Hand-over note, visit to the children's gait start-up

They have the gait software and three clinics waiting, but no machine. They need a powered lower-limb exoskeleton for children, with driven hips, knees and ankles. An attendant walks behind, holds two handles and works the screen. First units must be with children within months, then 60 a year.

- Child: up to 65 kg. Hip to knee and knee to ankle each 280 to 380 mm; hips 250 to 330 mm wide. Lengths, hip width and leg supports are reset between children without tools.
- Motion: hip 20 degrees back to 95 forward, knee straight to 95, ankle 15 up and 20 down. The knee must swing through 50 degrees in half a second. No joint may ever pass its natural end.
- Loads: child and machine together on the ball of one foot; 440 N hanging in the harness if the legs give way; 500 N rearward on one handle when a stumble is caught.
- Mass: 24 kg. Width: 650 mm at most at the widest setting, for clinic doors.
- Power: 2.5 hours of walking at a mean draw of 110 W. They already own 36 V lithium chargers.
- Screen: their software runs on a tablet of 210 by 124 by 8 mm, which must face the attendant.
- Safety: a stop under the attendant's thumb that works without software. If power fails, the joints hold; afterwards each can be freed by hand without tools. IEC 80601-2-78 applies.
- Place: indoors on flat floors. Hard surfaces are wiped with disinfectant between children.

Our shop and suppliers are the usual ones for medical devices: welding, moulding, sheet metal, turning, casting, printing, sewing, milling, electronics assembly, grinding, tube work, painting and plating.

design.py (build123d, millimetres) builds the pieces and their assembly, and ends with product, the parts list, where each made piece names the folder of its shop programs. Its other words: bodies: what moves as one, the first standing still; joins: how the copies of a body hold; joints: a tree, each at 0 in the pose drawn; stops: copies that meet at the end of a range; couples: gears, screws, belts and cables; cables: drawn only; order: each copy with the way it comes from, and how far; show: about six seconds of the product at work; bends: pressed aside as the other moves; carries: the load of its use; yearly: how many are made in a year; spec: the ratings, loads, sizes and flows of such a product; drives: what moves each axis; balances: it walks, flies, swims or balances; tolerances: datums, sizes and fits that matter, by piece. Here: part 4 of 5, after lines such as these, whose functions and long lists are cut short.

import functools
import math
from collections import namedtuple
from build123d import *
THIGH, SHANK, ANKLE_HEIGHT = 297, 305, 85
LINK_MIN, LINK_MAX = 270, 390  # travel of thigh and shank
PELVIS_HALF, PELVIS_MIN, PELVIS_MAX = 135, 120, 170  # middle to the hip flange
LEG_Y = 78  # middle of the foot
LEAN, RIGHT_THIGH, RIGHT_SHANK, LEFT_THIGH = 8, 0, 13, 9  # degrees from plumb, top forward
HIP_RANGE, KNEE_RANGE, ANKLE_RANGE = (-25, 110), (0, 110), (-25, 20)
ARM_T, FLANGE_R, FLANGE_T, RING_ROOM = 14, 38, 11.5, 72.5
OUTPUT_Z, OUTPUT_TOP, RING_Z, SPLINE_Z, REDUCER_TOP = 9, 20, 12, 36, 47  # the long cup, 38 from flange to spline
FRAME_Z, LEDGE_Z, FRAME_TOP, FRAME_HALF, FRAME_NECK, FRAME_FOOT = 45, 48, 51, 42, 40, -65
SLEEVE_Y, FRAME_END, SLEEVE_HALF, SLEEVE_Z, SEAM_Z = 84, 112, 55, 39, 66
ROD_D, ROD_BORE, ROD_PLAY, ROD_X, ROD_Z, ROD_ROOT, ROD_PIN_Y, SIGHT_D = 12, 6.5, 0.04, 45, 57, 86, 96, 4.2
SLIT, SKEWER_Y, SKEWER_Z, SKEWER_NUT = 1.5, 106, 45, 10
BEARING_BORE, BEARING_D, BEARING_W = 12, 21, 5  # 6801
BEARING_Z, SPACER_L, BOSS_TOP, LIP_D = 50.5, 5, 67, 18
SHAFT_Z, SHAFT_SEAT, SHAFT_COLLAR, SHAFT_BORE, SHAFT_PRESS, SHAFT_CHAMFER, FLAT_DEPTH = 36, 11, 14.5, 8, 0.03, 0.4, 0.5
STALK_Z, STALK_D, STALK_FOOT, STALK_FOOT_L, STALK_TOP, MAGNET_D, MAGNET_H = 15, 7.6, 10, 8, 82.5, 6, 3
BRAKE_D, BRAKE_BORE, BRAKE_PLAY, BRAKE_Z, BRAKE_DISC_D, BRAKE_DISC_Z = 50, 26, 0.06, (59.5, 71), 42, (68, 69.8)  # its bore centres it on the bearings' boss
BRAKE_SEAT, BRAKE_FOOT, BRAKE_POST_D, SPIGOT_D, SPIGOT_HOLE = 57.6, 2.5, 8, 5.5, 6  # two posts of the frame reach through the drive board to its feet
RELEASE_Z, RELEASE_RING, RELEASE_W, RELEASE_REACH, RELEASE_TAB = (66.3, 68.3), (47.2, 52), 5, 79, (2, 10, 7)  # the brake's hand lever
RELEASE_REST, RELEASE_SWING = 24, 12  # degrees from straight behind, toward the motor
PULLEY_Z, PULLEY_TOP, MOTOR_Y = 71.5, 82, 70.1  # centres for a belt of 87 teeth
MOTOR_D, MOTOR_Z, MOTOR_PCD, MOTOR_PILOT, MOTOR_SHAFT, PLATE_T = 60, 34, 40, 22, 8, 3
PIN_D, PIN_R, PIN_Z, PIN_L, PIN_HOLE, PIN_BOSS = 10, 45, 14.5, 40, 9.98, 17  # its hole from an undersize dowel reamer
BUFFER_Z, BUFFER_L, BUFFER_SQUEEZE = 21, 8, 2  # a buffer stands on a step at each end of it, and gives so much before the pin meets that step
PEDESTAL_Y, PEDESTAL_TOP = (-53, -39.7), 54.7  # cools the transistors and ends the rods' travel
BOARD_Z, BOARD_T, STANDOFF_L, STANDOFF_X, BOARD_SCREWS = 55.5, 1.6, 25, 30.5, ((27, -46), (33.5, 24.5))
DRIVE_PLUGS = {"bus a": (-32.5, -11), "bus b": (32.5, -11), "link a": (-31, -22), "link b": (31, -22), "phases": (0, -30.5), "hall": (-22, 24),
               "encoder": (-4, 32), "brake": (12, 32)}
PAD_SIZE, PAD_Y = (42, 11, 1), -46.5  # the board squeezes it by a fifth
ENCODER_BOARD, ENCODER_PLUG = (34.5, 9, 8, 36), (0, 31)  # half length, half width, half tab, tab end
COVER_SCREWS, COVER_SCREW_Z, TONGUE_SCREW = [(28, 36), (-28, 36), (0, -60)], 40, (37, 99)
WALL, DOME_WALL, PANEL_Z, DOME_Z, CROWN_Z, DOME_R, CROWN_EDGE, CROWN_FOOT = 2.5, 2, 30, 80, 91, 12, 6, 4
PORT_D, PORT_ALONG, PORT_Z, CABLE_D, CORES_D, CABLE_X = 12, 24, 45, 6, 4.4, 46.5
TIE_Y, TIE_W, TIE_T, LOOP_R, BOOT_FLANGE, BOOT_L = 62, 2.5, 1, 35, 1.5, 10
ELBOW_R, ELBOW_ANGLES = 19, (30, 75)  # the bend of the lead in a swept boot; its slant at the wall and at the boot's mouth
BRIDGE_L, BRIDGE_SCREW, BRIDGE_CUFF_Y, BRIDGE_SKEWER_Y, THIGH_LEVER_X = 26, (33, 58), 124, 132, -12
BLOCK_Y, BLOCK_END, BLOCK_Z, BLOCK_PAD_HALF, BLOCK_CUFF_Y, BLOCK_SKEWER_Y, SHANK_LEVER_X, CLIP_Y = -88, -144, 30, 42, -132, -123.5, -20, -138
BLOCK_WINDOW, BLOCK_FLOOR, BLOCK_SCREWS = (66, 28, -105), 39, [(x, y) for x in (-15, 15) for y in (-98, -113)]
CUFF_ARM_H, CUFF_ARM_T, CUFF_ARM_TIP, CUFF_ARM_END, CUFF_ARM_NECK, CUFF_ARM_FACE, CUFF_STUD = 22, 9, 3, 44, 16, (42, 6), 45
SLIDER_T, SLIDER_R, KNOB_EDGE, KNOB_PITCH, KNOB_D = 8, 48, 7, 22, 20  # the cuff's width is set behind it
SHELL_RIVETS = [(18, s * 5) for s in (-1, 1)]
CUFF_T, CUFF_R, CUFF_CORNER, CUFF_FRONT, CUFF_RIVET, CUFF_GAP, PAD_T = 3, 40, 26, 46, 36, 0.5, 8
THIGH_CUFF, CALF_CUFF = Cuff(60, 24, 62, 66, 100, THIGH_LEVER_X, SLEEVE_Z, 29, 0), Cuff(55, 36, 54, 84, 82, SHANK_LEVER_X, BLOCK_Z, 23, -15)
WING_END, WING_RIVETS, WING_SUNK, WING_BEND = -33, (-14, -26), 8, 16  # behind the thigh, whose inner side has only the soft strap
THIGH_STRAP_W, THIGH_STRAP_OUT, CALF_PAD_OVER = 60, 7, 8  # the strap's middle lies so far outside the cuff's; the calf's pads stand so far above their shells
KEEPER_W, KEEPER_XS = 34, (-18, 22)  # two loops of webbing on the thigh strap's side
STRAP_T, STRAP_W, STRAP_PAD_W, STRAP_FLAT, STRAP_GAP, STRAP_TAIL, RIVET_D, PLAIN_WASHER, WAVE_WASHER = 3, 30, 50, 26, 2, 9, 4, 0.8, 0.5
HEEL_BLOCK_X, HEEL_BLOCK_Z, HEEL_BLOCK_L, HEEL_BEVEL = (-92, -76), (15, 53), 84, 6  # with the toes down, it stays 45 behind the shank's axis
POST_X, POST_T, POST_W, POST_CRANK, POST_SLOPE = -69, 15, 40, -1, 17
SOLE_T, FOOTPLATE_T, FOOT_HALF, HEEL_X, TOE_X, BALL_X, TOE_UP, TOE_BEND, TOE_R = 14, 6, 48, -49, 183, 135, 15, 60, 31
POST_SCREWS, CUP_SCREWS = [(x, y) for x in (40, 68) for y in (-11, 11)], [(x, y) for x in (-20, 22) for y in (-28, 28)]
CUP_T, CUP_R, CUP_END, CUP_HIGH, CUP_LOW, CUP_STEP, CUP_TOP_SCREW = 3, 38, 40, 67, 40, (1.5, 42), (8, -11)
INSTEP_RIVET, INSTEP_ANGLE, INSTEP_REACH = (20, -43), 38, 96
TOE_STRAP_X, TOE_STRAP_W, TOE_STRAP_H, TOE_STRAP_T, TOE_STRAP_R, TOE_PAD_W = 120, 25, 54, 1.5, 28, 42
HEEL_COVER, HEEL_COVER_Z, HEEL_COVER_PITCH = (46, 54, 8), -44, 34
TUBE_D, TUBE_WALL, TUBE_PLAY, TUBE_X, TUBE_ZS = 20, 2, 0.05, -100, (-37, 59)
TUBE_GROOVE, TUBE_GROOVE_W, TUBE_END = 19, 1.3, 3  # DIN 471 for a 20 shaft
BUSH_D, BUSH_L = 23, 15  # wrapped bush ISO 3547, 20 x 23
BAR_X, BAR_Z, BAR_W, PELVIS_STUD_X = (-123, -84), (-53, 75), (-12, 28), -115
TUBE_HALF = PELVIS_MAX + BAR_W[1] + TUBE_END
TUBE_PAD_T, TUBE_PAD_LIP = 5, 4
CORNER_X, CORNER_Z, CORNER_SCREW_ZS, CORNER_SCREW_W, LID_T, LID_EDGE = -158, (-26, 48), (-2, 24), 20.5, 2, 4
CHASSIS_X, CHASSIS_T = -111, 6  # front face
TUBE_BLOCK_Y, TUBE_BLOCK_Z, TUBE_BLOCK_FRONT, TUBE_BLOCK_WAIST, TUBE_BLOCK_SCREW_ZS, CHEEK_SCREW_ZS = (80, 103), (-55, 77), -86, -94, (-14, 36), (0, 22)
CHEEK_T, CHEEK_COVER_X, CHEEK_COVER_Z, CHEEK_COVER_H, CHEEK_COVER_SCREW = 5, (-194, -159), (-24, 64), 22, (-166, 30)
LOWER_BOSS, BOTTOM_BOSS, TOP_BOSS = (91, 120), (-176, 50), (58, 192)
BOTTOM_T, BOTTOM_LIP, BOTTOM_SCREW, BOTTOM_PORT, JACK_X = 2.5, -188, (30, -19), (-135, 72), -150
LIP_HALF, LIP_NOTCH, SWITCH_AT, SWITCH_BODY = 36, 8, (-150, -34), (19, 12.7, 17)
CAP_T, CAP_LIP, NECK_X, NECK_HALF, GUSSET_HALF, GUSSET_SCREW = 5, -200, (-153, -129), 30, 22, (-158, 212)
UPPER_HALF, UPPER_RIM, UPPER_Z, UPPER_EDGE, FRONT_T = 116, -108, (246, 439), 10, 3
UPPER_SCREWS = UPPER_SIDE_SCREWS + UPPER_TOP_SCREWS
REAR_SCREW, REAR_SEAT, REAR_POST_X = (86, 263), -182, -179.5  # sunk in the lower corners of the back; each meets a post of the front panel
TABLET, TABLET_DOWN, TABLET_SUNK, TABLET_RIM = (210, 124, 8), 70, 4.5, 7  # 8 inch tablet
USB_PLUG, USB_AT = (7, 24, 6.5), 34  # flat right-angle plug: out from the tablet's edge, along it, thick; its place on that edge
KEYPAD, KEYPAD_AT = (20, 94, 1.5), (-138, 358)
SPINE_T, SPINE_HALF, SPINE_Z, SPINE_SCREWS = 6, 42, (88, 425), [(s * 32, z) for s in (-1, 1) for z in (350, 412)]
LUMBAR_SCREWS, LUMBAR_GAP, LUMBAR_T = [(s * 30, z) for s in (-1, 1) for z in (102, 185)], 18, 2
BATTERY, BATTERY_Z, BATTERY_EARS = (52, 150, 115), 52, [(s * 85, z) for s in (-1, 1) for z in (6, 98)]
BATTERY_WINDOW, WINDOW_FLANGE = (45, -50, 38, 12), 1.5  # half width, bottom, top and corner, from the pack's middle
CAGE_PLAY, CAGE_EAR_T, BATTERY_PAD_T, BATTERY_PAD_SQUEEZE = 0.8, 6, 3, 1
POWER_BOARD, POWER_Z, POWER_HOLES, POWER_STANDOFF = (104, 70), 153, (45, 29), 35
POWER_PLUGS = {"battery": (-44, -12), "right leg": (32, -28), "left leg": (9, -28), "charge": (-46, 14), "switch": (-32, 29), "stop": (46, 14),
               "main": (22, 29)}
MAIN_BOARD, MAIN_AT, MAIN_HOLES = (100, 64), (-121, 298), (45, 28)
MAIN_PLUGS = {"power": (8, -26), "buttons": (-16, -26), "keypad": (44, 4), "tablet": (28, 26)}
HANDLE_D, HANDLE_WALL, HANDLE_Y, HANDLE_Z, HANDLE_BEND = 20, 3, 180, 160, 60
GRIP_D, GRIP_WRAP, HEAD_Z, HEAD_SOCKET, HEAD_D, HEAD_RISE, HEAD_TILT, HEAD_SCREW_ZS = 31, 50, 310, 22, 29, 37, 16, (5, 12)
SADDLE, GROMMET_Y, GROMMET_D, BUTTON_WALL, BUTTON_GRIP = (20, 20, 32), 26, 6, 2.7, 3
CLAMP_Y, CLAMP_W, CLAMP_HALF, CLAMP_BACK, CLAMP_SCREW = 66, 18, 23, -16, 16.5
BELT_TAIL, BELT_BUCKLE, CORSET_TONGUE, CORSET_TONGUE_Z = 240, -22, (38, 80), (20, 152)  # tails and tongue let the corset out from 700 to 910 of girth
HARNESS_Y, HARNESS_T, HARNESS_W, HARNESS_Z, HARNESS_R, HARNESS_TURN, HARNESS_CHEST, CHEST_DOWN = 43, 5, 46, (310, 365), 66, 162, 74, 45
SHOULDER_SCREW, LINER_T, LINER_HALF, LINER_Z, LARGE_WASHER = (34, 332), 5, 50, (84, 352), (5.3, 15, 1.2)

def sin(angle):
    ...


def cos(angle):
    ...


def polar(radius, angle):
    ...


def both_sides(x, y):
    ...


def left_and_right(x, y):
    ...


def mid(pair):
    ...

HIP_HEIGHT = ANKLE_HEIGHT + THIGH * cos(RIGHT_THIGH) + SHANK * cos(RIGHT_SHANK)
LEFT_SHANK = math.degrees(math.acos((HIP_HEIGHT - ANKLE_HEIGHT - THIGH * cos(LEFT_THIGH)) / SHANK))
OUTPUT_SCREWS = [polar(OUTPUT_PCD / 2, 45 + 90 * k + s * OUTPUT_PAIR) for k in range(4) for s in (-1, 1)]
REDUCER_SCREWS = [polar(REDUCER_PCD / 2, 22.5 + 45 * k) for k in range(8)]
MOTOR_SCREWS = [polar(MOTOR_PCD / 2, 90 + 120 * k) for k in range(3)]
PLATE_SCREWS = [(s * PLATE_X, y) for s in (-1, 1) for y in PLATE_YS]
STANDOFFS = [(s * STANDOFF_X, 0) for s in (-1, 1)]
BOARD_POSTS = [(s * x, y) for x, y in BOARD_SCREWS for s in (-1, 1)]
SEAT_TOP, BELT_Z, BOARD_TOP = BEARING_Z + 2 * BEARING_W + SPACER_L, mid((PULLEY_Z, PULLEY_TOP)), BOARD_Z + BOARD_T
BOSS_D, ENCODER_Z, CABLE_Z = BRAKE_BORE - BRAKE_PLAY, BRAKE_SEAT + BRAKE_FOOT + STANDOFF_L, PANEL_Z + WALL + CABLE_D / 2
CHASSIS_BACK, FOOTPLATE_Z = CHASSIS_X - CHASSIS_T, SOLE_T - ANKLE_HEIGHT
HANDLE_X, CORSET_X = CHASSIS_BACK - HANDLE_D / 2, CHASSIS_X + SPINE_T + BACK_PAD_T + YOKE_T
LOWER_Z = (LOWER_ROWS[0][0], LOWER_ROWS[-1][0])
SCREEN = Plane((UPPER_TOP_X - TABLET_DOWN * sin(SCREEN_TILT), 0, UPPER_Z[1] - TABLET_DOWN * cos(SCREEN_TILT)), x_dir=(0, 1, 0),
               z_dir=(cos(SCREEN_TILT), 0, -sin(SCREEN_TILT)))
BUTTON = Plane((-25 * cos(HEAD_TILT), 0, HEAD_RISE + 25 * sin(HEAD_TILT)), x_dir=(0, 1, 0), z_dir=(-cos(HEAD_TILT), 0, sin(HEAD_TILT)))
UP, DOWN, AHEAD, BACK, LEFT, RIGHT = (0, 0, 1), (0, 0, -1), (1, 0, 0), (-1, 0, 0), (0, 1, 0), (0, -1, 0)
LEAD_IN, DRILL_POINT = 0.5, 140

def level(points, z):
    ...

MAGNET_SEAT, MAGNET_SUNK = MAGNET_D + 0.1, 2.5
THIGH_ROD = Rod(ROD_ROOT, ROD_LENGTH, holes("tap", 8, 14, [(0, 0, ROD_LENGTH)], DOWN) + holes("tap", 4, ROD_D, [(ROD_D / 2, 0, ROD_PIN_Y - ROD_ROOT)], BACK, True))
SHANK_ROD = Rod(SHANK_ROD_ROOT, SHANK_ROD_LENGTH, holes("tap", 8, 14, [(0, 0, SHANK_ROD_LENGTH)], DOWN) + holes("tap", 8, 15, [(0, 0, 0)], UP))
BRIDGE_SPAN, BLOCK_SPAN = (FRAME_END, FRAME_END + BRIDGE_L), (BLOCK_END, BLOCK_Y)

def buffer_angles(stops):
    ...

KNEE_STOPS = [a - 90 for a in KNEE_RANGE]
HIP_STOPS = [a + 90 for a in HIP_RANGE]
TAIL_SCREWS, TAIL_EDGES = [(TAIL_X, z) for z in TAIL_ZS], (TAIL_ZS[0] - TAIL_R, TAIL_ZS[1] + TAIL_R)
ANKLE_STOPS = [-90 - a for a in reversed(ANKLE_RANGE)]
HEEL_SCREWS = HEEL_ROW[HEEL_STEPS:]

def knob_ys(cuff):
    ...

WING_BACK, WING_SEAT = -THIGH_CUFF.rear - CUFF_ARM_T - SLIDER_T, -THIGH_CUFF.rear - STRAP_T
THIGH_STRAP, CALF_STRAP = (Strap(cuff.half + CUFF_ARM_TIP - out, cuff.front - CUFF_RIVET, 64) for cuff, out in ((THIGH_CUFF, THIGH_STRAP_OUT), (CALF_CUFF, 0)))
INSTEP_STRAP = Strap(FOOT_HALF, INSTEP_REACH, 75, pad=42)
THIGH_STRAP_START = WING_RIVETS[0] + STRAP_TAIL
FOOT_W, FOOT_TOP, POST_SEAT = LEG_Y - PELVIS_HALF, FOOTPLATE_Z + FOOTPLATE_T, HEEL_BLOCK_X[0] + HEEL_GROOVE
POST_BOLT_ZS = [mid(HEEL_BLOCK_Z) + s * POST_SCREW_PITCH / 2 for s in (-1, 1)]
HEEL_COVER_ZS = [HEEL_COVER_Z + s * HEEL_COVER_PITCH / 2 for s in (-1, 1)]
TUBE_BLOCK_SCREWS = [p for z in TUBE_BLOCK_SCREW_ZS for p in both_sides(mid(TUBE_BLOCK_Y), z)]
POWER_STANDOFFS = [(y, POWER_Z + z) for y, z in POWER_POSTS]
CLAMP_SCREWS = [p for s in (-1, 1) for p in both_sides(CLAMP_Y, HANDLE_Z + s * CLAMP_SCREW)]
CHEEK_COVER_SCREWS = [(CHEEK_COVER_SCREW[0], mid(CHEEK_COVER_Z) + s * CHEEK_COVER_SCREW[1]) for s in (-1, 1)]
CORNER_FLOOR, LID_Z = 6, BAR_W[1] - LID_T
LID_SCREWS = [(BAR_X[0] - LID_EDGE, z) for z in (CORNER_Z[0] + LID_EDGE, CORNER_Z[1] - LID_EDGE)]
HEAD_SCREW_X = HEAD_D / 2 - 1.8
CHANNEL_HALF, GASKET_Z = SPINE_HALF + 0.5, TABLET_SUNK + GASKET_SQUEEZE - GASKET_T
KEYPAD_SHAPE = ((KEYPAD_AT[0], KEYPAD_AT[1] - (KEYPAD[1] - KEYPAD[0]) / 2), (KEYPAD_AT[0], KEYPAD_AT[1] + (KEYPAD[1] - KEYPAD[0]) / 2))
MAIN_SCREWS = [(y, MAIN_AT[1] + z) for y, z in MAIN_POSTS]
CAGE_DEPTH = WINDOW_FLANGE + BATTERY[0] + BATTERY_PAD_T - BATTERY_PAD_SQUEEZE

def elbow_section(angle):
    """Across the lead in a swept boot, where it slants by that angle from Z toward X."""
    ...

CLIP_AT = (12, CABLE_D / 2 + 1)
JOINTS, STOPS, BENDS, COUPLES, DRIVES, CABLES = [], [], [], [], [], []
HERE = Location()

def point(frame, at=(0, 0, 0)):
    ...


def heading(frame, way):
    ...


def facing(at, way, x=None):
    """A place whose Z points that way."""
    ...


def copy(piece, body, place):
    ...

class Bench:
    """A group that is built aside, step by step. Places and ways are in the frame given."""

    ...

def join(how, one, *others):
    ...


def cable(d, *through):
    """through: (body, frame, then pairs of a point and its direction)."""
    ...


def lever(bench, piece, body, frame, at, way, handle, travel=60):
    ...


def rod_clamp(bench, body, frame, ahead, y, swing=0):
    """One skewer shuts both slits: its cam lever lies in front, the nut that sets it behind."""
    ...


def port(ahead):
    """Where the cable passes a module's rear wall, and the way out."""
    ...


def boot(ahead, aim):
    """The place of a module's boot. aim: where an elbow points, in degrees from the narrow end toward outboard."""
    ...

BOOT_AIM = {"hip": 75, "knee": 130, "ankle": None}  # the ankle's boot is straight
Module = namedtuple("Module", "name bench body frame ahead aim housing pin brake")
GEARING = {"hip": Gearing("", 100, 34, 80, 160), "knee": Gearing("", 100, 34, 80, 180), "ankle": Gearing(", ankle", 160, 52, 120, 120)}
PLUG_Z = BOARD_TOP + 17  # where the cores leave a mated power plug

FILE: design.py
def fit_module(name, body, frame, output, output_frame, ahead, axis, sense):
    """Builds one drive. ahead: the sign of X that looks forward. sense: 1 if the output is the link that the joint moves."""
    bench, shaft_body, rotor_body, motor_at = Bench(name + " drive"), name + " input", name + " rotor", Pos(0, MOTOR_Y)
    [housing] = bench.put("Joint frame", body, frame)
    [pin] = bench.put("Stop pin", body, frame, [Pos(0, -PIN_R, PIN_Z)], DOWN)
    bearing = lambda z: [("Input bearing outer ring", body, frame * Pos(0, 0, z)), ("Input bearing inner ring", shaft_body, frame * Pos(0, 0, z))]
    upper = bench.unit(bearing(SEAT_TOP - BEARING_W), frame, DOWN, 40)
    bench.put("Bearing spacer", body, frame, [Pos(0, 0, BEARING_Z + BEARING_W)], DOWN, 40)
    spindle = Bench(name + " input shaft")
    [shaft] = spindle.put("Input shaft", shaft_body, frame)
    lower = spindle.unit(bearing(BEARING_Z), frame, UP, 40)  # pressed down to the collar, with the shaft's end on the anvil
    bench.take(spindle, frame, DOWN, 60)  # a sleeve pushes on both its rings; a hollow anvil backs the boss, and through the lip the upper inner ring
    bench.put("Bearing circlip", body, frame, [Pos(0, 0, BEARING_Z - 1)], DOWN, 30)

    gear, gearing = Bench(name + " reducer"), GEARING[name.split()[1]]
    [generator] = bench.put("Wave generator" + gearing.kind, shaft_body, frame, way=DOWN, travel=30)  # out of its gear, with the shaft's free end on the anvil
    fixed = [("Circular spline" + gearing.kind, body, frame), ("Crossed roller bearing outer ring" + gearing.kind, body, frame)]
    turning = [(piece + gearing.kind, output, output_frame) for piece in ("Crossed roller bearing inner ring", "Flexspline")]
    *_, flexspline = gear.unit([*fixed, *turning], frame, DOWN, 40)
    [stalk] = gear.put("Encoder stalk", output, output_frame, way=DOWN, travel=80)
    [magnet] = gear.put("Encoder magnet", output, output_frame, [Pos(0, 0, STALK_TOP - MAGNET_SUNK)], travel=20)
    bench.take(gear, frame, DOWN, 80)
    bench.screws("Reducer screw, thread lock", body, frame, level(REDUCER_SCREWS, FRAME_TOP))
    join("press", housing, pin)
    join("press", shaft, generator)
    join("press", housing, upper[0], lower[0])  # a push fit in H7, held between lip and circlip
    join("press", shaft, upper[1], lower[1])  # a push fit on js5, held between collar and pulley
    join("glue", stalk, flexspline, magnet)

    join("glue", housing, *bench.put("Thermal pad", body, frame, [Pos(0, PAD_Y, PEDESTAL_TOP)]))
    bench.put("Drive board", body, frame, [Pos(0, 0, BOARD_Z)])
    bench.screws("Board screw, thread lock", body, frame, level(BOARD_POSTS, BOARD_TOP))
    release = frame * Rot(0, 0, 90 + ahead * (90 - RELEASE_REST))  # the lever looks rearward
    brake = bench.unit([("Brake lever", name + " release", release), ("Brake stator", body, frame), ("Brake hub", shaft_body, frame),
                        ("Brake disc", shaft_body, frame)], frame, UP, 40)
    bench.screws("Encoder standoff, thread lock", body, frame, level(STANDOFFS, BRAKE_SEAT + BRAKE_FOOT))
    [large] = bench.put("Large pulley", shaft_body, frame, travel=30)
    bench.screws("Pulley set screw, thread lock", shaft_body, frame, [(0, FLAT_DEPTH - BEARING_BORE / 2 - 8, BELT_Z)], RIGHT, 70)

    motor = Bench(name + " motor")
    stator, rotor = motor.unit([("Motor stator", body, frame * motor_at), ("Motor rotor", rotor_body, frame * motor_at)])
    motor.put("Motor plate", body, frame, [motor_at * Pos(0, 0, SEAM_Z)], travel=30)
    motor.screws("Motor screw, thread lock", body, frame * motor_at, level(MOTOR_SCREWS, SEAM_Z + PLATE_T))
    [small] = motor.put("Small pulley", rotor_body, frame, [motor_at], travel=30)
    motor.screws("Pulley set screw, thread lock", rotor_body, frame * motor_at, [(0, MOTOR_SHAFT / 2 - FLAT_DEPTH + 8, BELT_Z)], LEFT)
    [belt] = motor.put("Toothed belt", body, frame, in_place="wound")  # hung on the small pulley, it slips over the large one, which has no flanges
    bench.take(motor, frame, UP, 60)
    bench.screws("Motor plate screw, thread lock", body, frame, level(PLATE_SCREWS, SEAM_Z + PLATE_T))
    bench.put("Encoder board", body, frame, [Pos(0, 0, ENCODER_Z + BOARD_T) * Rot(0, 180, 0)], travel=20)
    bench.screws("Board screw, thread lock", body, frame, level(STANDOFFS, ENCODER_Z + BOARD_T))

    JOINTS.append({"name": shaft_body, "type": "hinge", "on": body, "moves": shaft_body, "at": point(frame, (0, 0, mid((BEARING_Z, SEAT_TOP)))), "axis": axis})
    JOINTS.append({"name": rotor_body, "type": "hinge", "on": body, "moves": rotor_body, "at": point(frame, (0, MOTOR_Y, mid((MOTOR_Z, SEAM_Z)))),
                   "axis": axis})
    COUPLES.append({"follows": shaft_body, "drive": name, "ratio": -sense * gearing.ratio, "between": [generator, flexspline], "unit": True})
    COUPLES.append({"follows": rotor_body, "drive": shaft_body, "between": [small, large], "belt": belt})
    DRIVES.append({"joint": name, "by": [stator, rotor], "brake": True, "rated": gearing.rated, "peak": gearing.peak, "speed": gearing.speed})
    cable(3.5, (body, frame, ((19, MOTOR_Y - 23, SEAM_Z - 3.5), RIGHT), ((23, 30, SEAM_Z + 1), (0.6, -1, 0.6)), ((34, 17, SEAM_Z + 6), (0.7, -1, 0.1)),
                ((41, -4, SEAM_Z + 4), (0, -1, -0.2)), ((36, -27, SEAM_Z + 5), (-0.6, -1, 0)), ((18, -37, SEAM_Z + 6), BACK),
                ((*DRIVE_PLUGS["phases"], PLUG_Z - 1), (-1, 0.5, 0))))
    cable(2.5, (body, frame, ((-17, MOTOR_Y - 24, SEAM_Z - 3.5), RIGHT), ((*DRIVE_PLUGS["hall"], BOARD_TOP + 7), (-0.3, -1, 0))))
    cable(2, (body, frame, ((*ENCODER_PLUG, ENCODER_Z - 4), DOWN), ((*DRIVE_PLUGS["encoder"], BOARD_TOP + 5), DOWN)))
    cable(1.5, (body, frame, ((*polar(BRAKE_D / 2, 65), BRAKE_Z[0] + 5), (*polar(1, 65), 0)), ((*DRIVE_PLUGS["brake"], BOARD_TOP + 6), (0, 1, -1))))
    return Module(name, bench, body, frame, ahead, BOOT_AIM[name.split()[1]], housing, pin, brake[:2])


def fit_panel(module):
    bench, body, frame, tray = module.bench, module.body, module.frame, Bench(module.name + " panel")
    [panel] = tray.put("Inner panel " + "BA"[module.ahead > 0], body, frame)
    join("snap", *tray.put("Elbow boot" if module.aim else "Cable boot", body, frame, [boot(module.ahead, module.aim)], port(module.ahead)[1], 25), panel)
    if module.aim:  # hip and knee: the thigh cable is tied to the panel
        join("tie", *tray.put("Cable tie", body, frame, [Pos(-module.ahead * CABLE_X, TIE_Y, PANEL_Z)], in_place="tied"), panel)
    bench.take(tray, frame, DOWN, 70)
    bench.screws("Tongue screw, thread lock", body, frame, level(both_sides(*TONGUE_SCREW), PANEL_Z), DOWN)


def close_module(bench, module):
    """Once its leads are plugged in. The brake's lever swings in the cover's notch, and frees the joint without power or tools."""
    [cover] = bench.put("Outer cover " + "BA"[module.ahead > 0], module.body, module.frame)
    bench.screws("Cover screw", module.body, module.frame, level(COVER_SCREWS, COVER_SCREW_Z), DOWN)
    name, span = module.name + " release", [0, RELEASE_SWING]
    JOINTS.append({"name": name, "type": "hinge", "on": module.body, "moves": name, "at": point(module.frame, (0, 0, mid(RELEASE_Z))),
                   "axis": heading(module.frame, (0, 0, module.ahead)), "range": span, "holds_by": module.brake})
    STOPS.extend({"joint": name, "at": v, "between": [module.brake[0], cover]} for v in span)


def fit_rods(module, piece, rod, body, frame, way):
    """Slides two rods into a module; the screw in the rear one meets the frame at both ends of their travel."""
    places = [facing((s * module.ahead * ROD_X, way[1] * rod.root, ROD_Z), way, UP) for s in (1, -1)]
    places = places if way == RIGHT else places[::-1]
    rods = module.bench.step([copy(piece, body, frame * place) for place in places], module.frame, LEFT, 180)
    [stop] = module.bench.put("Rod stop screw, thread lock", body, frame, [places[1] * Pos(0, 0, rod.length)], way, 20)
    return rods, stop


def fit_strap(bench, pieces, strap, bodies, front, start=None):
    """A padded strap with its buckle, and the toothed strip; front has Z out of the buckle. Takes and returns the strap's first, then the strip's."""
    start = start or facing((strap.half + STRAP_T, 0, -strap.reach - STRAP_TAIL), BACK, UP)
    [webbing] = bench.put(pieces[0], bodies[0], front, [start], UP, 130)
    buckle, strip = bench.unit([("Ratchet buckle", bodies[0], front * Pos(0 if strap.riveted else BELT_BUCKLE, 0)), (pieces[1], bodies[1], front)], front, UP, 170)
    join("sew", webbing, buckle)
    return webbing, strip


def rivet_strap(bench, piece, strap, body, front, side, *layers):
    """side: 1 at the strap's end, -1 at the strip's."""
    at = [(side * (strap.half + STRAP_T), 0, -strap.reach)]
    join("stake", *bench.washered(piece, "Strap washer", PLAIN_WASHER, body, front, at, (side, 0, 0), 12), *layers)


def fit_cuff(leg, name, cuff, strap, body, link, side, hand, y):
    """A padded half shell on an arm, and on its slider the calf's other half or the thigh's wing; a cam lever draws the arm onto the link's serration.
    Returns the width's setting."""
    bench, centre = Bench(f"{leg.name} {name.lower()} cuff"), link * Pos(0, -hand * (PELVIS_HALF + cuff.seat - cuff.reach - cuff.half), y)
    at, shell_at = centre * facing((0, 0, 0), (0, 0, -hand), AHEAD), centre * facing((-cuff.rear, 0, 0), AHEAD, (0, -hand, 0))
    bodies, turns, layers, calf = (body, bench.name.replace(" leg", "")), (HERE, Rot(0, 0, 180)), [], cuff is CALF_CUFF
    [arm], [slider] = bench.put(name + " cuff arm", body, at), bench.put(name + " cuff slider", bodies[1], at, way=BACK)
    knobs = bench.screws("Cuff width screw", body, at, [(-cuff.rear - CUFF_ARM_T - SLIDER_T, y, 0) for y in knob_ys(cuff)], BACK)
    for s, half, turn, holder in zip((1, -1), bodies, turns, (arm, slider) if calf else (arm,)):
        layers.append((holder, *bench.put(name + " cuff", half, shell_at, [turn * Pos(CUFF_GAP, 0, 0)], travel=100)))
        for fixing in bench.screws("Shell rivet", half, at, [(x, s * (cuff.half + CUFF_ARM_TIP), z) for x, z in SHELL_RIVETS], (0, s, 0), 12):
            join("stake", fixing, *layers[-1])
    out = 0 if calf else THIGH_STRAP_OUT
    front = centre * facing((cuff.front, -hand * out, 0), AHEAD, (0, hand, 0))  # the strap comes from the inner side
    behind = None if calf else facing((out - THIGH_STRAP_START, 0, WING_SEAT - cuff.front), UP, AHEAD)
    webbing, strip = fit_strap(bench, (name + " strap", name + " toothed strip"), strap, bodies[::-1], front, behind)
    rivet_strap(bench, "Cuff strap rivet", strap, body, front, -1, *layers[0], strip)
    if calf:
        rivet_strap(bench, "Cuff strap rivet", strap, bodies[1], front, 1, *layers[1], webbing)
        pads_at = centre * facing((CUFF_T - cuff.rear, 0, CALF_PAD_OVER / 2), AHEAD, (0, -hand, 0))
        join("glue", layers[0][1], *bench.put("Calf centre pad", body, pads_at, way=LEFT, travel=110))
        for half, turn, (_, shell) in zip(bodies, turns, layers):
            join("glue", shell, *bench.put("Calf side pad", half, pads_at, [turn * Pos(cuff.half - CUFF_R - 1, 0, 0)], LEFT, 110))
    else:
        [wing] = bench.put("Thigh wing", bodies[1], shell_at, turns[1:], travel=30)
        for fixing in bench.screws("Wing rivet", bodies[1], at, [(WING_BACK + WING_SUNK, y, 0) for y in WING_RIVETS], BACK, 25):
            join("stake", fixing, slider, webbing, wing)
        keepers = [facing((x, out - strap.half - STRAP_T, 0), RIGHT, AHEAD) for x in KEEPER_XS]
        join("sew", webbing, *bench.put("Strap keeper", bodies[1], at, keepers, RIGHT, 20))
        join("glue", layers[0][1], *bench.put("Thigh pad", body, shell_at, [Pos(CUFF_GAP, 0, CUFF_T)], LEFT, 110))
        join("glue", wing, *bench.put("Wing pad", bodies[1], shell_at, [turns[1] * Pos(0, 0, CUFF_T)], travel=30))
    leg.take(bench, side, DOWN, 60)
    lever(leg, "Cuff cam lever", body, side, (hand * cuff.lever, y, SEAM_Z), UP, (hand if calf else -hand, 0, 0))
    return (bodies[1] + " width", *bodies, at, (-cuff.rear - CUFF_ARM_T, knob_ys(cuff)[0], 0), RIGHT, (0, cuff.wider), 0, [knobs[0], slider],
            [[slider, knob] for knob in knobs])


def fit_foot(name, body, frame, hand):
    bench = Bench(name + " footplate")
    [plate] = bench.put("Footplate", body, frame, [Pos(HEEL_X, 0, FOOTPLATE_Z)])
    bench.put("Heel post", body, frame, way=DOWN, travel=150)
    bench.screws("Footplate screw, thread lock", body, frame, level(POST_SCREWS, FOOT_TOP))
    [cup] = bench.put("Heel cup", body, frame, [Pos(0, 0, FOOT_TOP)], travel=140)
    bench.screws("Heel cup screw, thread lock", body, frame, level(CUP_SCREWS, FOOT_TOP + CUP_T))
    bench.screws("Heel cup top screw, thread lock", body, frame, [(HEEL_X + CUP_T, y, z) for y, z in both_sides(*CUP_TOP_SCREW)], AHEAD)
    [insole] = bench.put("Insole", body, frame, [Pos(CUP_END + 1, 0, FOOT_TOP)])
    toe = frame * facing((TOE_STRAP_X, 0, FOOTPLATE_Z - TOE_STRAP_T), UP, LEFT)
    [strap] = bench.put("Toe strap", body, toe, in_place="threaded")
    [lock] = bench.put("Ladder lock", body, toe, [facing((-hand * (FOOT_HALF + 1 + TOE_STRAP_T + HARNESS_T / 2), 0, 22), (-hand, 0, 0), UP)], (-hand, 0, 0), 20)
    [flap] = bench.put("Toe pad", body, toe, [Pos(0, 0, TOE_STRAP_H + STRAP_T) * Rot(180, 0, 0)], travel=30)
    join("sew", strap, lock, flap)  # the pad is sewn to one end, and holds the other by hook and loop
    join("glue", plate, insole, strap, *bench.put("Sole", body, frame, [Pos(0, 0, -ANKLE_HEIGHT)], DOWN, 30))
    bench.put("Heel cover", body, frame, [facing((POST_X, 0, HEEL_COVER_Z), BACK, RIGHT)], BACK, 30)
    bench.screws("Trim screw, thread lock", body, frame, [(POST_X - 4, 0, z) for z in HEEL_COVER_ZS], BACK)
    rise = Vector(cos(INSTEP_ANGLE), 0, sin(INSTEP_ANGLE))
    instep = frame * facing(Vector(INSTEP_RIVET[0], 0, INSTEP_RIVET[1]) + rise * INSTEP_REACH, rise, (0, -hand, 0))
    for side, end in zip((1, -1), fit_strap(bench, ("Instep strap", "Instep toothed strip"), INSTEP_STRAP, (body, body), instep)):
        rivet_strap(bench, "Strap rivet", INSTEP_STRAP, body, instep, side, cup, end)
    return bench, plate

def slide(name, on, moves, frame, at, way, limits, now, grip, stops, **more):
    JOINTS.append({"name": name, "type": "slide", "on": on, "moves": moves, "at": point(frame, at), "axis": heading(frame, way),
                   "range": [v - now for v in limits], "holds_by": grip, **more})
    STOPS.extend({"joint": name, "at": v - now, "between": pair} for v, pair in zip(limits, stops))


def fit_arm(bench, piece, body, frame, hand, stops, way=UP):
    """An output arm with its two buffers. Returns all three."""
    [arm] = bench.put(piece, body, frame, way=way)
    buffers = bench.put("Stop buffer", body, frame, [Pos(hand * x, y, BUFFER_Z) for x, y in (polar(PIN_R, a) for a in buffer_angles(stops))], travel=25)
    join("glue", arm, *buffers)
    return arm, *buffers


def hinge(module, on, moves, axis, limits, now, arm, *buffers):
    """The pin touches a buffer 2.5 degrees before each end of the range, and the arm's metal at that end. The controller sets a child's own limits within it."""
    span = [round(v - now, 2) for v in limits]
    JOINTS.append({"name": module.name, "type": "hinge", "on": on, "moves": moves, "at": point(module.frame, (0, 0, mid((RING_Z, OUTPUT_TOP)))), "axis": axis,
                   "range": span})
    STOPS.extend({"joint": module.name, "at": v, "between": [arm, module.pin]} for v in span)
    BENDS.extend([buffer, module.pin] for buffer in buffers)


TRUNK = Location((0, 0, HIP_HEIGHT), (0, LEAN, 0))
POSE = {"right": (RIGHT_THIGH, RIGHT_SHANK), "left": (LEFT_THIGH, LEFT_SHANK)}
FOOTPLATES = []


def upside_down(hand, z):
    """The left copy of a piece that is symmetric about height z: the right one, turned over."""
    return HERE if hand > 0 else Pos(0, 0, 2 * z) * Rot(180, 0, 0)


def power_plug(name):
    return CHASSIS_BACK - POWER_STANDOFF - BOARD_T - 12, -POWER_PLUGS[name][0], POWER_Z + POWER_PLUGS[name][1]


def main_plug(name):
    return MAIN_AT[0] - BOARD_T - 7, -MAIN_PLUGS[name][0], MAIN_AT[1] + MAIN_PLUGS[name][1]


def port_path(module):
    """A lead's jacket through the module's boot, and its cores from there to the nearer bus plug."""
    ahead, place = module.ahead, boot(module.ahead, module.aim)
    sections = [elbow_section(a) for a in (ELBOW_ANGLES[1], ELBOW_ANGLES[0], 15)] if module.aim else [Plane.XY.offset(z) for z in (BOOT_L, -WALL - 2)]
    jacket = [(point(place, s.origin), heading(place, -s.z_dir)) for s in sections]
    cores = [jacket[-1], ((-ahead * 47, 23, PORT_Z - 2), RIGHT), ((-ahead * 59, 3, PORT_Z + 5), (-ahead * 0.6, -1, 0.9)),
             ((-ahead * 59, -11, SEAM_Z + 1), (ahead * 0.7, -0.4, 1)), ((*DRIVE_PLUGS["bus a" if ahead > 0 else "bus b"], PLUG_Z), (ahead, 0.1, 0))]
    return jacket, cores


def end_path(ahead):
    """From a module's narrow end, along its frame, to the farther bus plug."""
    x, z = -ahead * CABLE_X, CABLE_Z
    jacket = [((x, FRAME_END, z), RIGHT), ((x, TIE_Y - 6, z), RIGHT)]
    cores = [jacket[-1], ((-ahead * 54, 26, z + 0.5), (-ahead * 0.45, -1, 0)), ((-ahead * 64, -2, z + 5), (0, -1, 0.4)),
             ((-ahead * 58, -26, ROD_Z), (ahead * 0.6, -1, 1)), ((-ahead * 38, -44, PLUG_Z - 2), (ahead, -0.5, 0.3)), ((0, -49, PLUG_Z + 1), (ahead, 0, 0)),
             ((ahead * 28, -35, PLUG_Z + 1), (ahead * 0.7, 1, 0)), ((*DRIVE_PLUGS["bus b" if ahead > 0 else "bus a"], PLUG_Z), (0, 1, -0.1))]
    return jacket, cores


def backward(path):
    return [(at, -Vector(way)) for at, way in reversed(path)]


def fit_leg(name, hand, tube, cheek):
    """hand: 1 for the right leg, -1 for the left. It slides on the tube, up to the cheek. Returns the place of the lever that locks it there."""
    thigh_angle, shank_angle = POSE[name]
    side = facing((0, -hand * PELVIS_HALF, 0), (0, -hand, 0), (hand, 0, 0))
    thigh = Location((0, 0, HIP_HEIGHT), (0, thigh_angle, 0))
    above_knee = thigh * Pos(0, 0, -THIGH)
    shank = above_knee * Rot(0, shank_angle - thigh_angle, 0)
    above_ankle = shank * Pos(0, 0, -SHANK)
    foot = above_ankle * Rot(0, -shank_angle, 0)
    pelvis, upper_thigh, lower_thigh, upper_shank, lower_shank, sole = (f"{name} {part}" for part in ("pelvis", "thigh", "lower thigh", "shank", "lower shank",
        "foot"))
    hip = fit_module(f"{name} hip", upper_thigh, thigh * side * Rot(0, 0, 180), pelvis, TRUNK * side, -hand, RIGHT, -1)
    knee = fit_module(f"{name} knee", lower_thigh, above_knee * side, upper_shank, shank * side, hand, LEFT, 1)
    ankle = fit_module(f"{name} ankle", lower_shank, above_ankle * side, sole, foot * side, hand, RIGHT, 1)
    flange = lambda bench, body, frame: bench.screws("Flange screw, thread lock", body, frame * side, [(hand * x, y, 5.5) for x, y in OUTPUT_SCREWS], DOWN, 25)

    [bridge] = knee.bench.put("Thigh bridge", lower_thigh, knee.frame, way=LEFT, travel=40)
    thigh_rods, thigh_stop = fit_rods(knee, "Link rod", THIGH_ROD, upper_thigh, hip.frame, LEFT)
    bridge_screws = [(s * BRIDGE_SCREW[0], BRIDGE_SPAN[1] - 6, BRIDGE_SCREW[1]) for s in (-1, 1)]
    knee.bench.screws("Bridge screw, thread lock", lower_thigh, knee.frame, bridge_screws, LEFT)  # the rods have lined the bores up by now
    shank_rods, shank_stop = fit_rods(ankle, "Shank rod", SHANK_ROD, upper_shank, shank * side, RIGHT)
    for module in (hip, knee, ankle):
        fit_panel(module)
    rod_clamp(knee.bench, lower_thigh, knee.frame, hand, BRIDGE_SKEWER_Y)
    rod_clamp(ankle.bench, lower_shank, ankle.frame, hand, SKEWER_Y)

    lower, at = ankle.bench, shank * side
    [block] = lower.put("Shank block", upper_shank, at, way=LEFT, travel=70)
    lower.screws("Rod end screw, thread lock", upper_shank, at, [(s * ROD_X, BLOCK_Y, ROD_Z) for s in (-1, 1)], LEFT)
    rod_clamp(lower, upper_shank, at, hand, BLOCK_SKEWER_Y, swing=30)
    lower.put("Cable clip", upper_shank, at, [facing((-hand * SLEEVE_HALF, CLIP_Y, SKEWER_Z), (-hand, 0, 0), UP)], (-hand, 0, 0), 30)
    lower.washered("Clip screw", "Spring washer", WAVE_WASHER, upper_shank, at, [(-hand * (SLEEVE_HALF + 1), CLIP_Y, SKEWER_Z)], (-hand, 0, 0))
    knee_arm = fit_arm(lower, f"Knee arm {name}", upper_shank, at, hand, KNEE_STOPS, DOWN)
    lower.screws("Shank block screw, thread lock", upper_shank, at, level(BLOCK_SCREWS, BLOCK_FLOOR))
    join("clamp", block, *shank_rods)  # this lever only takes up their play; their end screws hold them in their sockets

    leg = Bench(name + " leg")
    leg.take(knee.bench)
    leg.take(hip.bench, thigh, UP, 60)
    leg.screws("Rod pin screw, thread lock", upper_thigh, hip.frame, level(both_sides(ROD_X, ROD_PIN_Y), SEAM_Z))
    for piece, s, travel in (("Hip clamp bolt", -hand, 135), ("Hip clamp nut", hand, 20)):
        leg.screws(piece, upper_thigh, hip.frame, [(s * SLEEVE_HALF, SKEWER_Y, SKEWER_Z)], (s, 0, 0), travel)
    join("clamp", hip.housing, *thigh_rods)
    close_module(leg, hip)
    close_module(leg, knee)
    leg.take(lower, knee.frame, DOWN, 110)
    flange(leg, upper_shank, shank)
    close_module(leg, ankle)

    heel, at = Bench(name + " heel"), foot * side
    ankle_arm = fit_arm(heel, f"Ankle arm {name}", sole, at, hand, ANKLE_STOPS)
    heel.put("Heel block", sole, at, [Pos(0, mid(HEEL_BLOCK_Z)) * Rot(0, 0, 90 - 90 * hand)], DOWN, 30)
    heel.screws("Ankle arm screw, thread lock", sole, at, [(hand * x, y, ARM_T - 6.5) for x, y in HEEL_SCREWS])
    leg.take(heel, at, DOWN, 40)
    flange(leg, sole, foot)
    centre = foot * Pos(0, -hand * LEG_Y, 0)
    plate_bench, plate = fit_foot(name, sole, centre, hand)
    leg.take(plate_bench, centre, DOWN, 170)
    leg.screws("Heel block screw, thread lock", sole, centre, [(HEEL_BLOCK_X[1], 0, mid(HEEL_BLOCK_Z))], AHEAD)  # hangs the foot until the two behind are in
    leg.screws("Heel screw, thread lock", sole, centre, [(POST_SEAT - POST_T, 0, z) for z in POST_BOLT_ZS], BACK)
    FOOTPLATES.append(plate)

    reach, rider, at = Bench(name + " hip arm"), Bench(name + " pelvic slide"), TRUNK * side
    hip_arm = fit_arm(reach, f"Hip arm {name}", pelvis, at, hand, HIP_STOPS)
    leg.take(reach, at, DOWN, 60)
    flange(leg, pelvis, TRUNK)
    [slider] = rider.put(f"Pelvic slide {name}", pelvis, at)
    for z, way in ((BAR_W[0] + LEAD_IN, DOWN), (BAR_W[1] - LEAD_IN - BUSH_L, UP)):
        join("press", slider, *rider.put("Slide bush", pelvis, at, [Pos(hand * TUBE_X, TUBE_ZS[0], z)], way, 25))
    leg.take(rider, at, UP, 60)
    leg.screws("Hip arm screw, thread lock", pelvis, at, [(hand * x, z, BAR_W[1] - 6.5) for x, z in TAIL_SCREWS])
    widths = [fit_cuff(leg, "Thigh", THIGH_CUFF, THIGH_STRAP, lower_thigh, above_knee, knee.frame, hand, BRIDGE_CUFF_Y),
              fit_cuff(leg, "Calf", CALF_CUFF, CALF_STRAP, upper_shank, shank, shank * side, hand, BLOCK_CUFF_Y)]
    corner = TRUNK * upside_down(hand, mid(CORNER_Z)) * facing((0, -PELVIS_HALF, 0), RIGHT, AHEAD)
    leg.put("Corner block", pelvis, corner, way=BACK, travel=30)
    leg.screws("Corner screw, thread lock", pelvis, at, [(hand * (BAR_X[0] - CORNER_FLOOR), z, CORNER_SCREW_W) for z in CORNER_SCREW_ZS], (-hand, 0, 0), 60)
    leg.put("Corner lid", pelvis, corner, [Pos(0, 0, LID_Z)])
    leg.screws("Lid screw, thread lock", pelvis, corner, level(LID_SCREWS, BAR_W[1]))

    FRAME.take(leg, at, UP, 120)
    clips = FRAME.put("Tube circlip", "trunk", at, [Pos(hand * TUBE_X, z, TUBE_HALF - TUBE_END - PELVIS_HALF) for z in TUBE_ZS], travel=20)
    seated = {f"{name} hip": 65, f"{name} knee": 55}  # lengths are set with the foot off the floor
    slide(f"{name} pelvis width", "trunk", pelvis, at, (hand * TUBE_X, TUBE_ZS[1], mid(BAR_W)), UP, (PELVIS_MIN, PELVIS_MAX), PELVIS_HALF, [slider, tube],
          ([slider, cheek], [slider, clips[1]]))
    hinge(hip, pelvis, upper_thigh, RIGHT, HIP_RANGE, LEAN - thigh_angle, *hip_arm)
    slide(f"{name} thigh length", upper_thigh, lower_thigh, knee.frame, (hand * ROD_X, FRAME_END, ROD_Z), RIGHT, (LINK_MIN, LINK_MAX), THIGH,
          [bridge, thigh_rods[0]], [[thigh_stop, knee.housing]] * 2, after=seated)
    hinge(knee, lower_thigh, upper_shank, LEFT, KNEE_RANGE, shank_angle - thigh_angle, *knee_arm)
    slide(f"{name} shank length", upper_shank, lower_shank, ankle.frame, (hand * ROD_X, SKEWER_Y, ROD_Z), RIGHT, (LINK_MIN, LINK_MAX), SHANK,
          [ankle.housing, shank_rods[0]], [[shank_stop, ankle.housing]] * 2, after=seated)
    hinge(ankle, lower_shank, sole, RIGHT, ANKLE_RANGE, shank_angle, *ankle_arm)
    slide(*widths[0])
    slide(*widths[1], after={f"{name} pelvis width": PELVIS_MAX - PELVIS_HALF})  # a stout calf goes with a wide pelvis

    # Each lead has two cores of 1.5 mm2 for 36 V, the CAN pair and the safety line. Its boots are moulded onto its jacket, and its plugs pass the ports.
    # Its loops hold the slack for the whole range of each joint and slide.
    (x, y), out, floor = BOTTOM_PORT, -hand, LOWER_Z[0]
    cable(CABLE_D, ("trunk", TRUNK, (power_plug(name + " leg"), (-0.3, out, 0)), ((-163, out * 62, 122), (0.5, out, -0.2)), ((-150, out * 87, 92), DOWN),
                    ((-142, out * 87, -5), DOWN), ((x, out * y, floor + 8), DOWN), ((x, out * y, floor - 13), DOWN),
                    ((x - 1, out * 55, floor - 41), (0.5, -out, -0.8)), ((x + 21, out * 45, floor - 53), (1, out * 0.1, -0.1)),  # a bight under the housing
                    ((x + 47, out * 78, floor - 52), (-0.1, out, 0))),
          (pelvis, TRUNK, ((x + 8, out * 180, floor - 42), (0, out, 0)),
           ((x + 12, out * 232, floor - 38), (0.35, out, 0.15)), ((x + 34, out * 252, floor - 26), (1, 0, 0.5)),
           ((x + 56, out * 229, floor - 11), (0.3, -out, 0.35))),
          (upper_thigh, hip.frame, *port_path(hip)[0]))
    drop = lambda a: CABLE_Z - 10 * min(1, a / 135) - 3 * a / 360  # the loop dips under the hip's panel, and under itself
    coil = [((hand * (CABLE_X - LOOP_R + LOOP_R * cos(a)), FRAME_END + 6 + LOOP_R * sin(a), drop(a)), (-hand * sin(a), cos(a), -0.14 * (0 < a < 135)))
            for a in range(0, 361, 45)]
    cable(CABLE_D, (upper_thigh, hip.frame, *backward(end_path(-hand)[0]), *coil), (lower_thigh, knee.frame, *end_path(hand)[0]))
    clip = (-hand * (SLEEVE_HALF + CLIP_AT[1]), CLIP_Y, SKEWER_Z + CLIP_AT[0])
    cable(CABLE_D, (lower_thigh, knee.frame, *backward(port_path(knee)[0]), ((-hand * 88, 10, clip[2] + 36), (-hand * 0.15, -0.8, 1))),
          (upper_shank, shank * side, ((-hand * 88, -52, clip[2] + 54), (hand * 0.25, -1, -0.3)), (clip, RIGHT),
           ((-hand * 77, -168, clip[2] - 13), (-hand, -0.7, -0.9))),
          (lower_shank, ankle.frame, ((-hand * 118, 108, PORT_Z - 50), (-hand * 0.6, -1, -0.2)), ((-hand * 122, 66, PORT_Z - 22), (hand * 0.45, -0.6, 1)),
           *port_path(ankle)[0]))
    for module in (hip, knee, ankle):
        cable(CORES_D, (module.body, module.frame, *port_path(module)[1]))
    for module in (hip, knee):
        cable(CORES_D, (module.body, module.frame, *end_path(module.ahead)[1]))
    (x, y), z = DRIVE_PLUGS["link b" if hand > 0 else "link a"], BOARD_TOP + 6  # the bus ends in a looped 120 ohm plug
    cable(1, (lower_shank, ankle.frame, ((x - 3, y, z), UP), ((x, y, z + 3), AHEAD), ((x + 3, y, z), DOWN)))
    return pelvis, at, (hand * PELVIS_STUD_X, BAR_Z[1], mid(BAR_W)), LEFT, (-hand, 0, 0)


def front(x):
    """Looks forward from the trunk, with X across and Y up."""
    return TRUNK * facing((x, 0, 0), AHEAD, LEFT)


def rear(x):
    return TRUNK * facing((x, 0, 0), BACK, RIGHT)


def fit_back():
    """Chassis, pelvic tubes, handles, battery and the upper housing. Returns the upper tube and the cheeks."""
    put = functools.partial(FRAME.put, body="trunk")
    screws = lambda piece, frame, points, z=0, travel=45: FRAME.screws(piece, "trunk", frame, level(points, z), UP, travel)
    put("Back chassis", frame=front(CHASSIS_BACK))
    rails = Bench("pelvic tubes")  # the tubes line the blocks up before these are screwed down
    [upper_tube] = rails.put("Pelvic tube", "trunk", TRUNK, [facing((TUBE_X, 0, TUBE_ZS[1]), RIGHT)])
    for hand in (1, -1):
        rails.put("Tube block", "trunk", TRUNK, [upside_down(hand, mid(TUBE_ZS)) * facing((0, -mid(TUBE_BLOCK_Y), 0), RIGHT, AHEAD)], (0, -hand, 0), 130)
    [lower_tube] = rails.put("Pelvic tube", "trunk", TRUNK, [facing((TUBE_X, 0, TUBE_ZS[0]), RIGHT)], RIGHT, 320)
    FRAME.take(rails, TRUNK, AHEAD)
    screws("Tube block screw, thread lock", front(TUBE_BLOCK_FRONT - 11), TUBE_BLOCK_SCREWS)
    for z, s in zip(TUBE_ZS, (-1, 1)):
        FRAME.screws("Tube set screw, thread lock", "trunk", TRUNK,
                     [(TUBE_X, y, z + s * ((TUBE_D - TUBE_PLAY) / 2 + 8)) for y in (-mid(TUBE_BLOCK_Y), mid(TUBE_BLOCK_Y))], (0, 0, s), 30)
    under_tube = facing((TUBE_X - TUBE_PAD_LIP, 0, TUBE_ZS[0] - TUBE_D / 2 - TUBE_PAD_T), UP, AHEAD)
    join("glue", lower_tube, *put("Tube pad", frame=TRUNK, places=[under_tube], way=AHEAD, travel=30))

    handles = Bench("handles")
    [bar] = handles.put("Handle bar", "trunk", front(HANDLE_X))
    join("glue", bar, *handles.put("Foam grip", "trunk", front(HANDLE_X), [HERE, Rot(0, 180, 0)], in_place="threaded"))
    for y, cap, button in ((-HANDLE_Y, "Stop head", "Stop button"), (HANDLE_Y, "Handle head", "Step button")):
        at = TRUNK * Pos(HANDLE_X, y, HEAD_Z)
        [head] = handles.put(cap, "trunk", at)
        join("snap", *handles.put(button, "trunk", at * BUTTON.location, travel=35), head)
        handles.screws("Panel screw", "trunk", at, [(HEAD_SCREW_X, 0, z) for z in HEAD_SCREW_ZS], AHEAD)
        s = math.copysign(1, y)
        inside = lambda a: ((HANDLE_X, s * (HANDLE_Y - HANDLE_BEND + HANDLE_BEND * cos(a)), HANDLE_Z + HANDLE_BEND - HANDLE_BEND * sin(a)),
                            (0, -s * sin(a), -cos(a)))
        mouth = (HANDLE_X, s * GROMMET_Y, HANDLE_Z + HANDLE_D / 2)
        join("snap", *handles.screws("Handle grommet", "trunk", TRUNK, [mouth], UP, 15), bar)
        run = [*map(inside, range(0, 91, 15)), ((HANDLE_X, s * (GROMMET_Y + 10), HANDLE_Z - 5), (0, -s, 0)), ((*mouth[:2], HANDLE_Z + 5), UP),
               ((*mouth[:2], mouth[2] + 3), UP)]
        to_relay = [((-148, -30, LOWER_Z[1] - 7), (-1, -0.2, 0)), (power_plug("stop"), (0.2, -0.4, -1))]
        to_controller = [((mid(NECK_X), 14, LOWER_Z[1] + 4), UP), ((mid(NECK_X), 14, UPPER_Z[0]), UP), (main_plug("buttons"), (0.6, 0.3, 1))]
        end = to_relay if y < 0 else to_controller
        cable(3, ("trunk", at * BUTTON.location, ((0, 0, -22), DOWN)),
              ("trunk", TRUNK, ((HANDLE_X + 2, y, HEAD_Z + HEAD_SOCKET + 4), DOWN), ((HANDLE_X - 2, y, HEAD_Z), DOWN), *run, *end))
    FRAME.take(handles, TRUNK, BACK)
    put("Handle saddle", frame=TRUNK, places=[facing((HANDLE_X, 0, HANDLE_Z), RIGHT, AHEAD)], way=BACK)
    screws("Handle bolt, thread lock", front(CHASSIS_X), [(0, HANDLE_Z)], travel=60)
    put("Handle clamp", frame=TRUNK, places=[facing((HANDLE_X, y, z), RIGHT, AHEAD) for y, z in both_sides(CLAMP_Y, HANDLE_Z)], way=BACK)
    screws("Handle clamp screw, thread lock", front(CHASSIS_X), CLAMP_SCREWS)

    cage, at = Bench("battery cage"), rear(CHASSIS_BACK) * Pos(0, BATTERY_Z)
    join("glue", *cage.put("Battery cage", "trunk", at), *cage.put("Battery pad", "trunk", at, [Pos(0, 0, CAGE_DEPTH - BATTERY_PAD_T)], DOWN))
    cage.put("Battery", "trunk", at, [Pos(0, 0, WINDOW_FLANGE)], DOWN)
    FRAME.put("Window cover", "trunk", at)
    FRAME.take(cage, at, UP, 70)
    FRAME.washered("Plate screw, thread lock", "Spring washer", WAVE_WASHER, "trunk", rear(CHASSIS_BACK), level(BATTERY_EARS, CAGE_EAR_T), UP, 70)
    screws("Power board standoff, thread lock", rear(CHASSIS_BACK), POWER_STANDOFFS)
    put("Power board", frame=rear(CHASSIS_BACK - POWER_STANDOFF), places=[Pos(0, POWER_Z)])
    screws("Board screw, thread lock", rear(CHASSIS_BACK - POWER_STANDOFF), POWER_STANDOFFS, BOARD_T)
    floor, under = Bench("floor"), LOWER_Z[0] - BOTTOM_T
    [plate] = floor.put("Bottom plate", "trunk", TRUNK, [facing((CHASSIS_BACK, 0, BOTTOM_SCREW[1] + 8), BACK, DOWN)])
    join("snap", plate, *floor.screws("Cable boot", "trunk", TRUNK, level(left_and_right(*BOTTOM_PORT), under), DOWN))
    join("press", plate, *floor.screws("Clinch nut", "trunk", rear(CHASSIS_BACK), level(both_sides(*BOTTOM_SCREW), BOTTOM_T), travel=15))
    floor.screws("Charging socket", "trunk", TRUNK, [(JACK_X, 0, under)], DOWN)
    join("snap", *floor.put("Main switch", "trunk", TRUNK, [facing((*SWITCH_AT, under), DOWN, LEFT)], DOWN, 30), plate)
    FRAME.take(floor, TRUNK, DOWN, 70)
    screws("Plate screw, thread lock", front(CHASSIS_X), both_sides(*BOTTOM_SCREW))
    put("Top cap", frame=TRUNK)
    screws("Housing screw", front(CHASSIS_X), both_sides(*TOP_BOSS))
    for s in (-1, 1):
        FRAME.screws("Panel screw", "trunk", TRUNK, [(GUSSET_SCREW[0], s * GUSSET_HALF, GUSSET_SCREW[1])], (0, s, 0))
    cheeks = []
    for hand in (1, -1):
        face = TUBE_BLOCK_Y[1] + CHEEK_T
        cheeks += put("Pelvic cheek", frame=TRUNK, places=[facing((0, -TUBE_BLOCK_Y[1] if hand > 0 else face, 0), RIGHT, AHEAD)], way=(0, -hand, 0), travel=110)
        FRAME.screws("Cheek screw, thread lock", "trunk", TRUNK, [(TUBE_X, -hand * face, z) for z in CHEEK_SCREW_ZS], (0, -hand, 0))
        put("Cheek cover", frame=TRUNK, places=[upside_down(hand, mid(CHEEK_COVER_Z)) * facing((0, -face, 0), RIGHT, AHEAD)], way=(0, -hand, 0))
        FRAME.screws("Trim screw, thread lock", "trunk", TRUNK, [(x, -hand * (face + 5), z) for x, z in CHEEK_COVER_SCREWS], (0, -hand, 0))

    panel, upper = Bench("front panel"), Bench("upper housing")
    [closure] = panel.put("Front panel", "trunk", TRUNK)
    join("press", closure, *panel.screws("Spine insert", "trunk", front(CHASSIS_X), level(SPINE_SCREWS, 0)))  # knurled, and set in hot
    panel.put("Main board", "trunk", rear(MAIN_AT[0]), [Pos(0, MAIN_AT[1])], travel=80)
    panel.screws("Panel screw", "trunk", rear(MAIN_AT[0]), level(MAIN_SCREWS, BOARD_T), travel=80)
    [shell] = upper.put("Upper housing", "trunk", TRUNK)
    [gasket] = upper.put("Tablet gasket", "trunk", TRUNK * SCREEN.location, [Pos(0, 0, GASKET_Z)], travel=110)
    screen, socket = Bench("tablet"), (-TABLET[0] / 2, USB_AT, TABLET_SUNK + TABLET[2] / 2)
    [tablet] = screen.put("Tablet", "trunk", TRUNK * SCREEN.location, [Pos(0, 0, TABLET_SUNK)])
    join("press", tablet, *screen.put("Tablet plug", "trunk", TRUNK * SCREEN.location, [Pos(*socket)], BACK, 15))
    upper.take(screen, TRUNK * SCREEN.location, UP, 110)
    join("glue", gasket, shell, tablet)
    join("glue", shell, *upper.put("Keypad", "trunk", TRUNK, [facing((KEYPAD_AT[0], KEYPAD[2] - UPPER_HALF, KEYPAD_AT[1]), RIGHT, AHEAD)], RIGHT, 20))
    put("Spine plate", frame=front(CHASSIS_X))
    screws("Lumbar standoff, thread lock", front(CHASSIS_X + SPINE_T), LUMBAR_SCREWS)
    screws("Shoulder standoff, thread lock", front(CHASSIS_X + SPINE_T), both_sides(*SHOULDER_SCREW))
    FRAME.take(panel, TRUNK, UP, 200)
    screws("Spine screw, thread lock", front(CHASSIS_X + SPINE_T), SPINE_SCREWS)
    FRAME.take(upper, TRUNK, BACK, 110)
    screws("Panel screw", front(UPPER_RIM + FRONT_T), UPPER_SCREWS)
    screws("Panel screw", rear(REAR_SEAT), both_sides(*REAR_SCREW))

    top = BATTERY_Z + BATTERY[2] / 2
    cable(5, ("trunk", TRUNK, ((-159, 62, top), UP), ((-170, 56, top + 22), (-0.3, -0.7, 1)), (power_plug("battery"), (0.3, -1, 0.3))))
    cable(3, ("trunk", TRUNK, ((JACK_X, 0, under + 13), UP), ((-168, 4, -26), (-1, 0.2, 0.6)), ((-181, 16, 4), UP), ((-181, 30, 125), UP),
              (power_plug("charge"), (0.6, 0.4, 1))))
    cable(2.5, ("trunk", TRUNK, ((*SWITCH_AT, under + SWITCH_BODY[2]), UP), ((-170, -18, -22), (-1, 1, 0.8)), ((-181, 4, 6), (0, 0.1, 1)),
                ((-181, 20, 128), UP), ((-175, 28, 168), (0.4, 0.2, 1)), (power_plug("switch"), (1, 0.2, 0.6))))
    cable(5, ("trunk", TRUNK, (power_plug("main"), (0, 0, 1)), ((-154, -8, LOWER_Z[1] - 6), (1, 0.2, 0.6)), ((mid(NECK_X), -4, LOWER_Z[1] + 18), UP),
              ((mid(NECK_X), -2, UPPER_Z[0] + 6), UP), (main_plug("power"), (0.7, 0, 1))))
    cable(3, ("trunk", TRUNK, ((KEYPAD_SHAPE[0][0], KEYPAD[2] - UPPER_HALF, KEYPAD_SHAPE[0][1]), LEFT), ((-138, -80, 314), LEFT),
              (main_plug("keypad"), (0.6, 1, 0))))
    cable(3.5, ("trunk", TRUNK, (main_plug("tablet"), (-1, 0, 0.5))),
          ("trunk", TRUNK * SCREEN.location, ((-62, -6, 38), (-1, 0.6, 0)), ((-92, USB_AT - 16, 34), (-1, 0.6, -0.4)),
           ((socket[0] - USB_PLUG[0] / 2, USB_AT - 8, socket[2] + USB_PLUG[2] / 2), DOWN)))
    return upper_tube, cheeks


def close_back():
    """Once the legs' leads are plugged in."""
    FRAME.put("Lower housing", "trunk", TRUNK, way=BACK, travel=110)
    FRAME.screws("Housing screw", "trunk", front(CHASSIS_X), level(both_sides(*LOWER_BOSS), 0))
    FRAME.screws("Floor screw", "trunk", TRUNK, level(left_and_right(*BOTTOM_BOSS), LOWER_Z[0] - BOTTOM_T), DOWN)
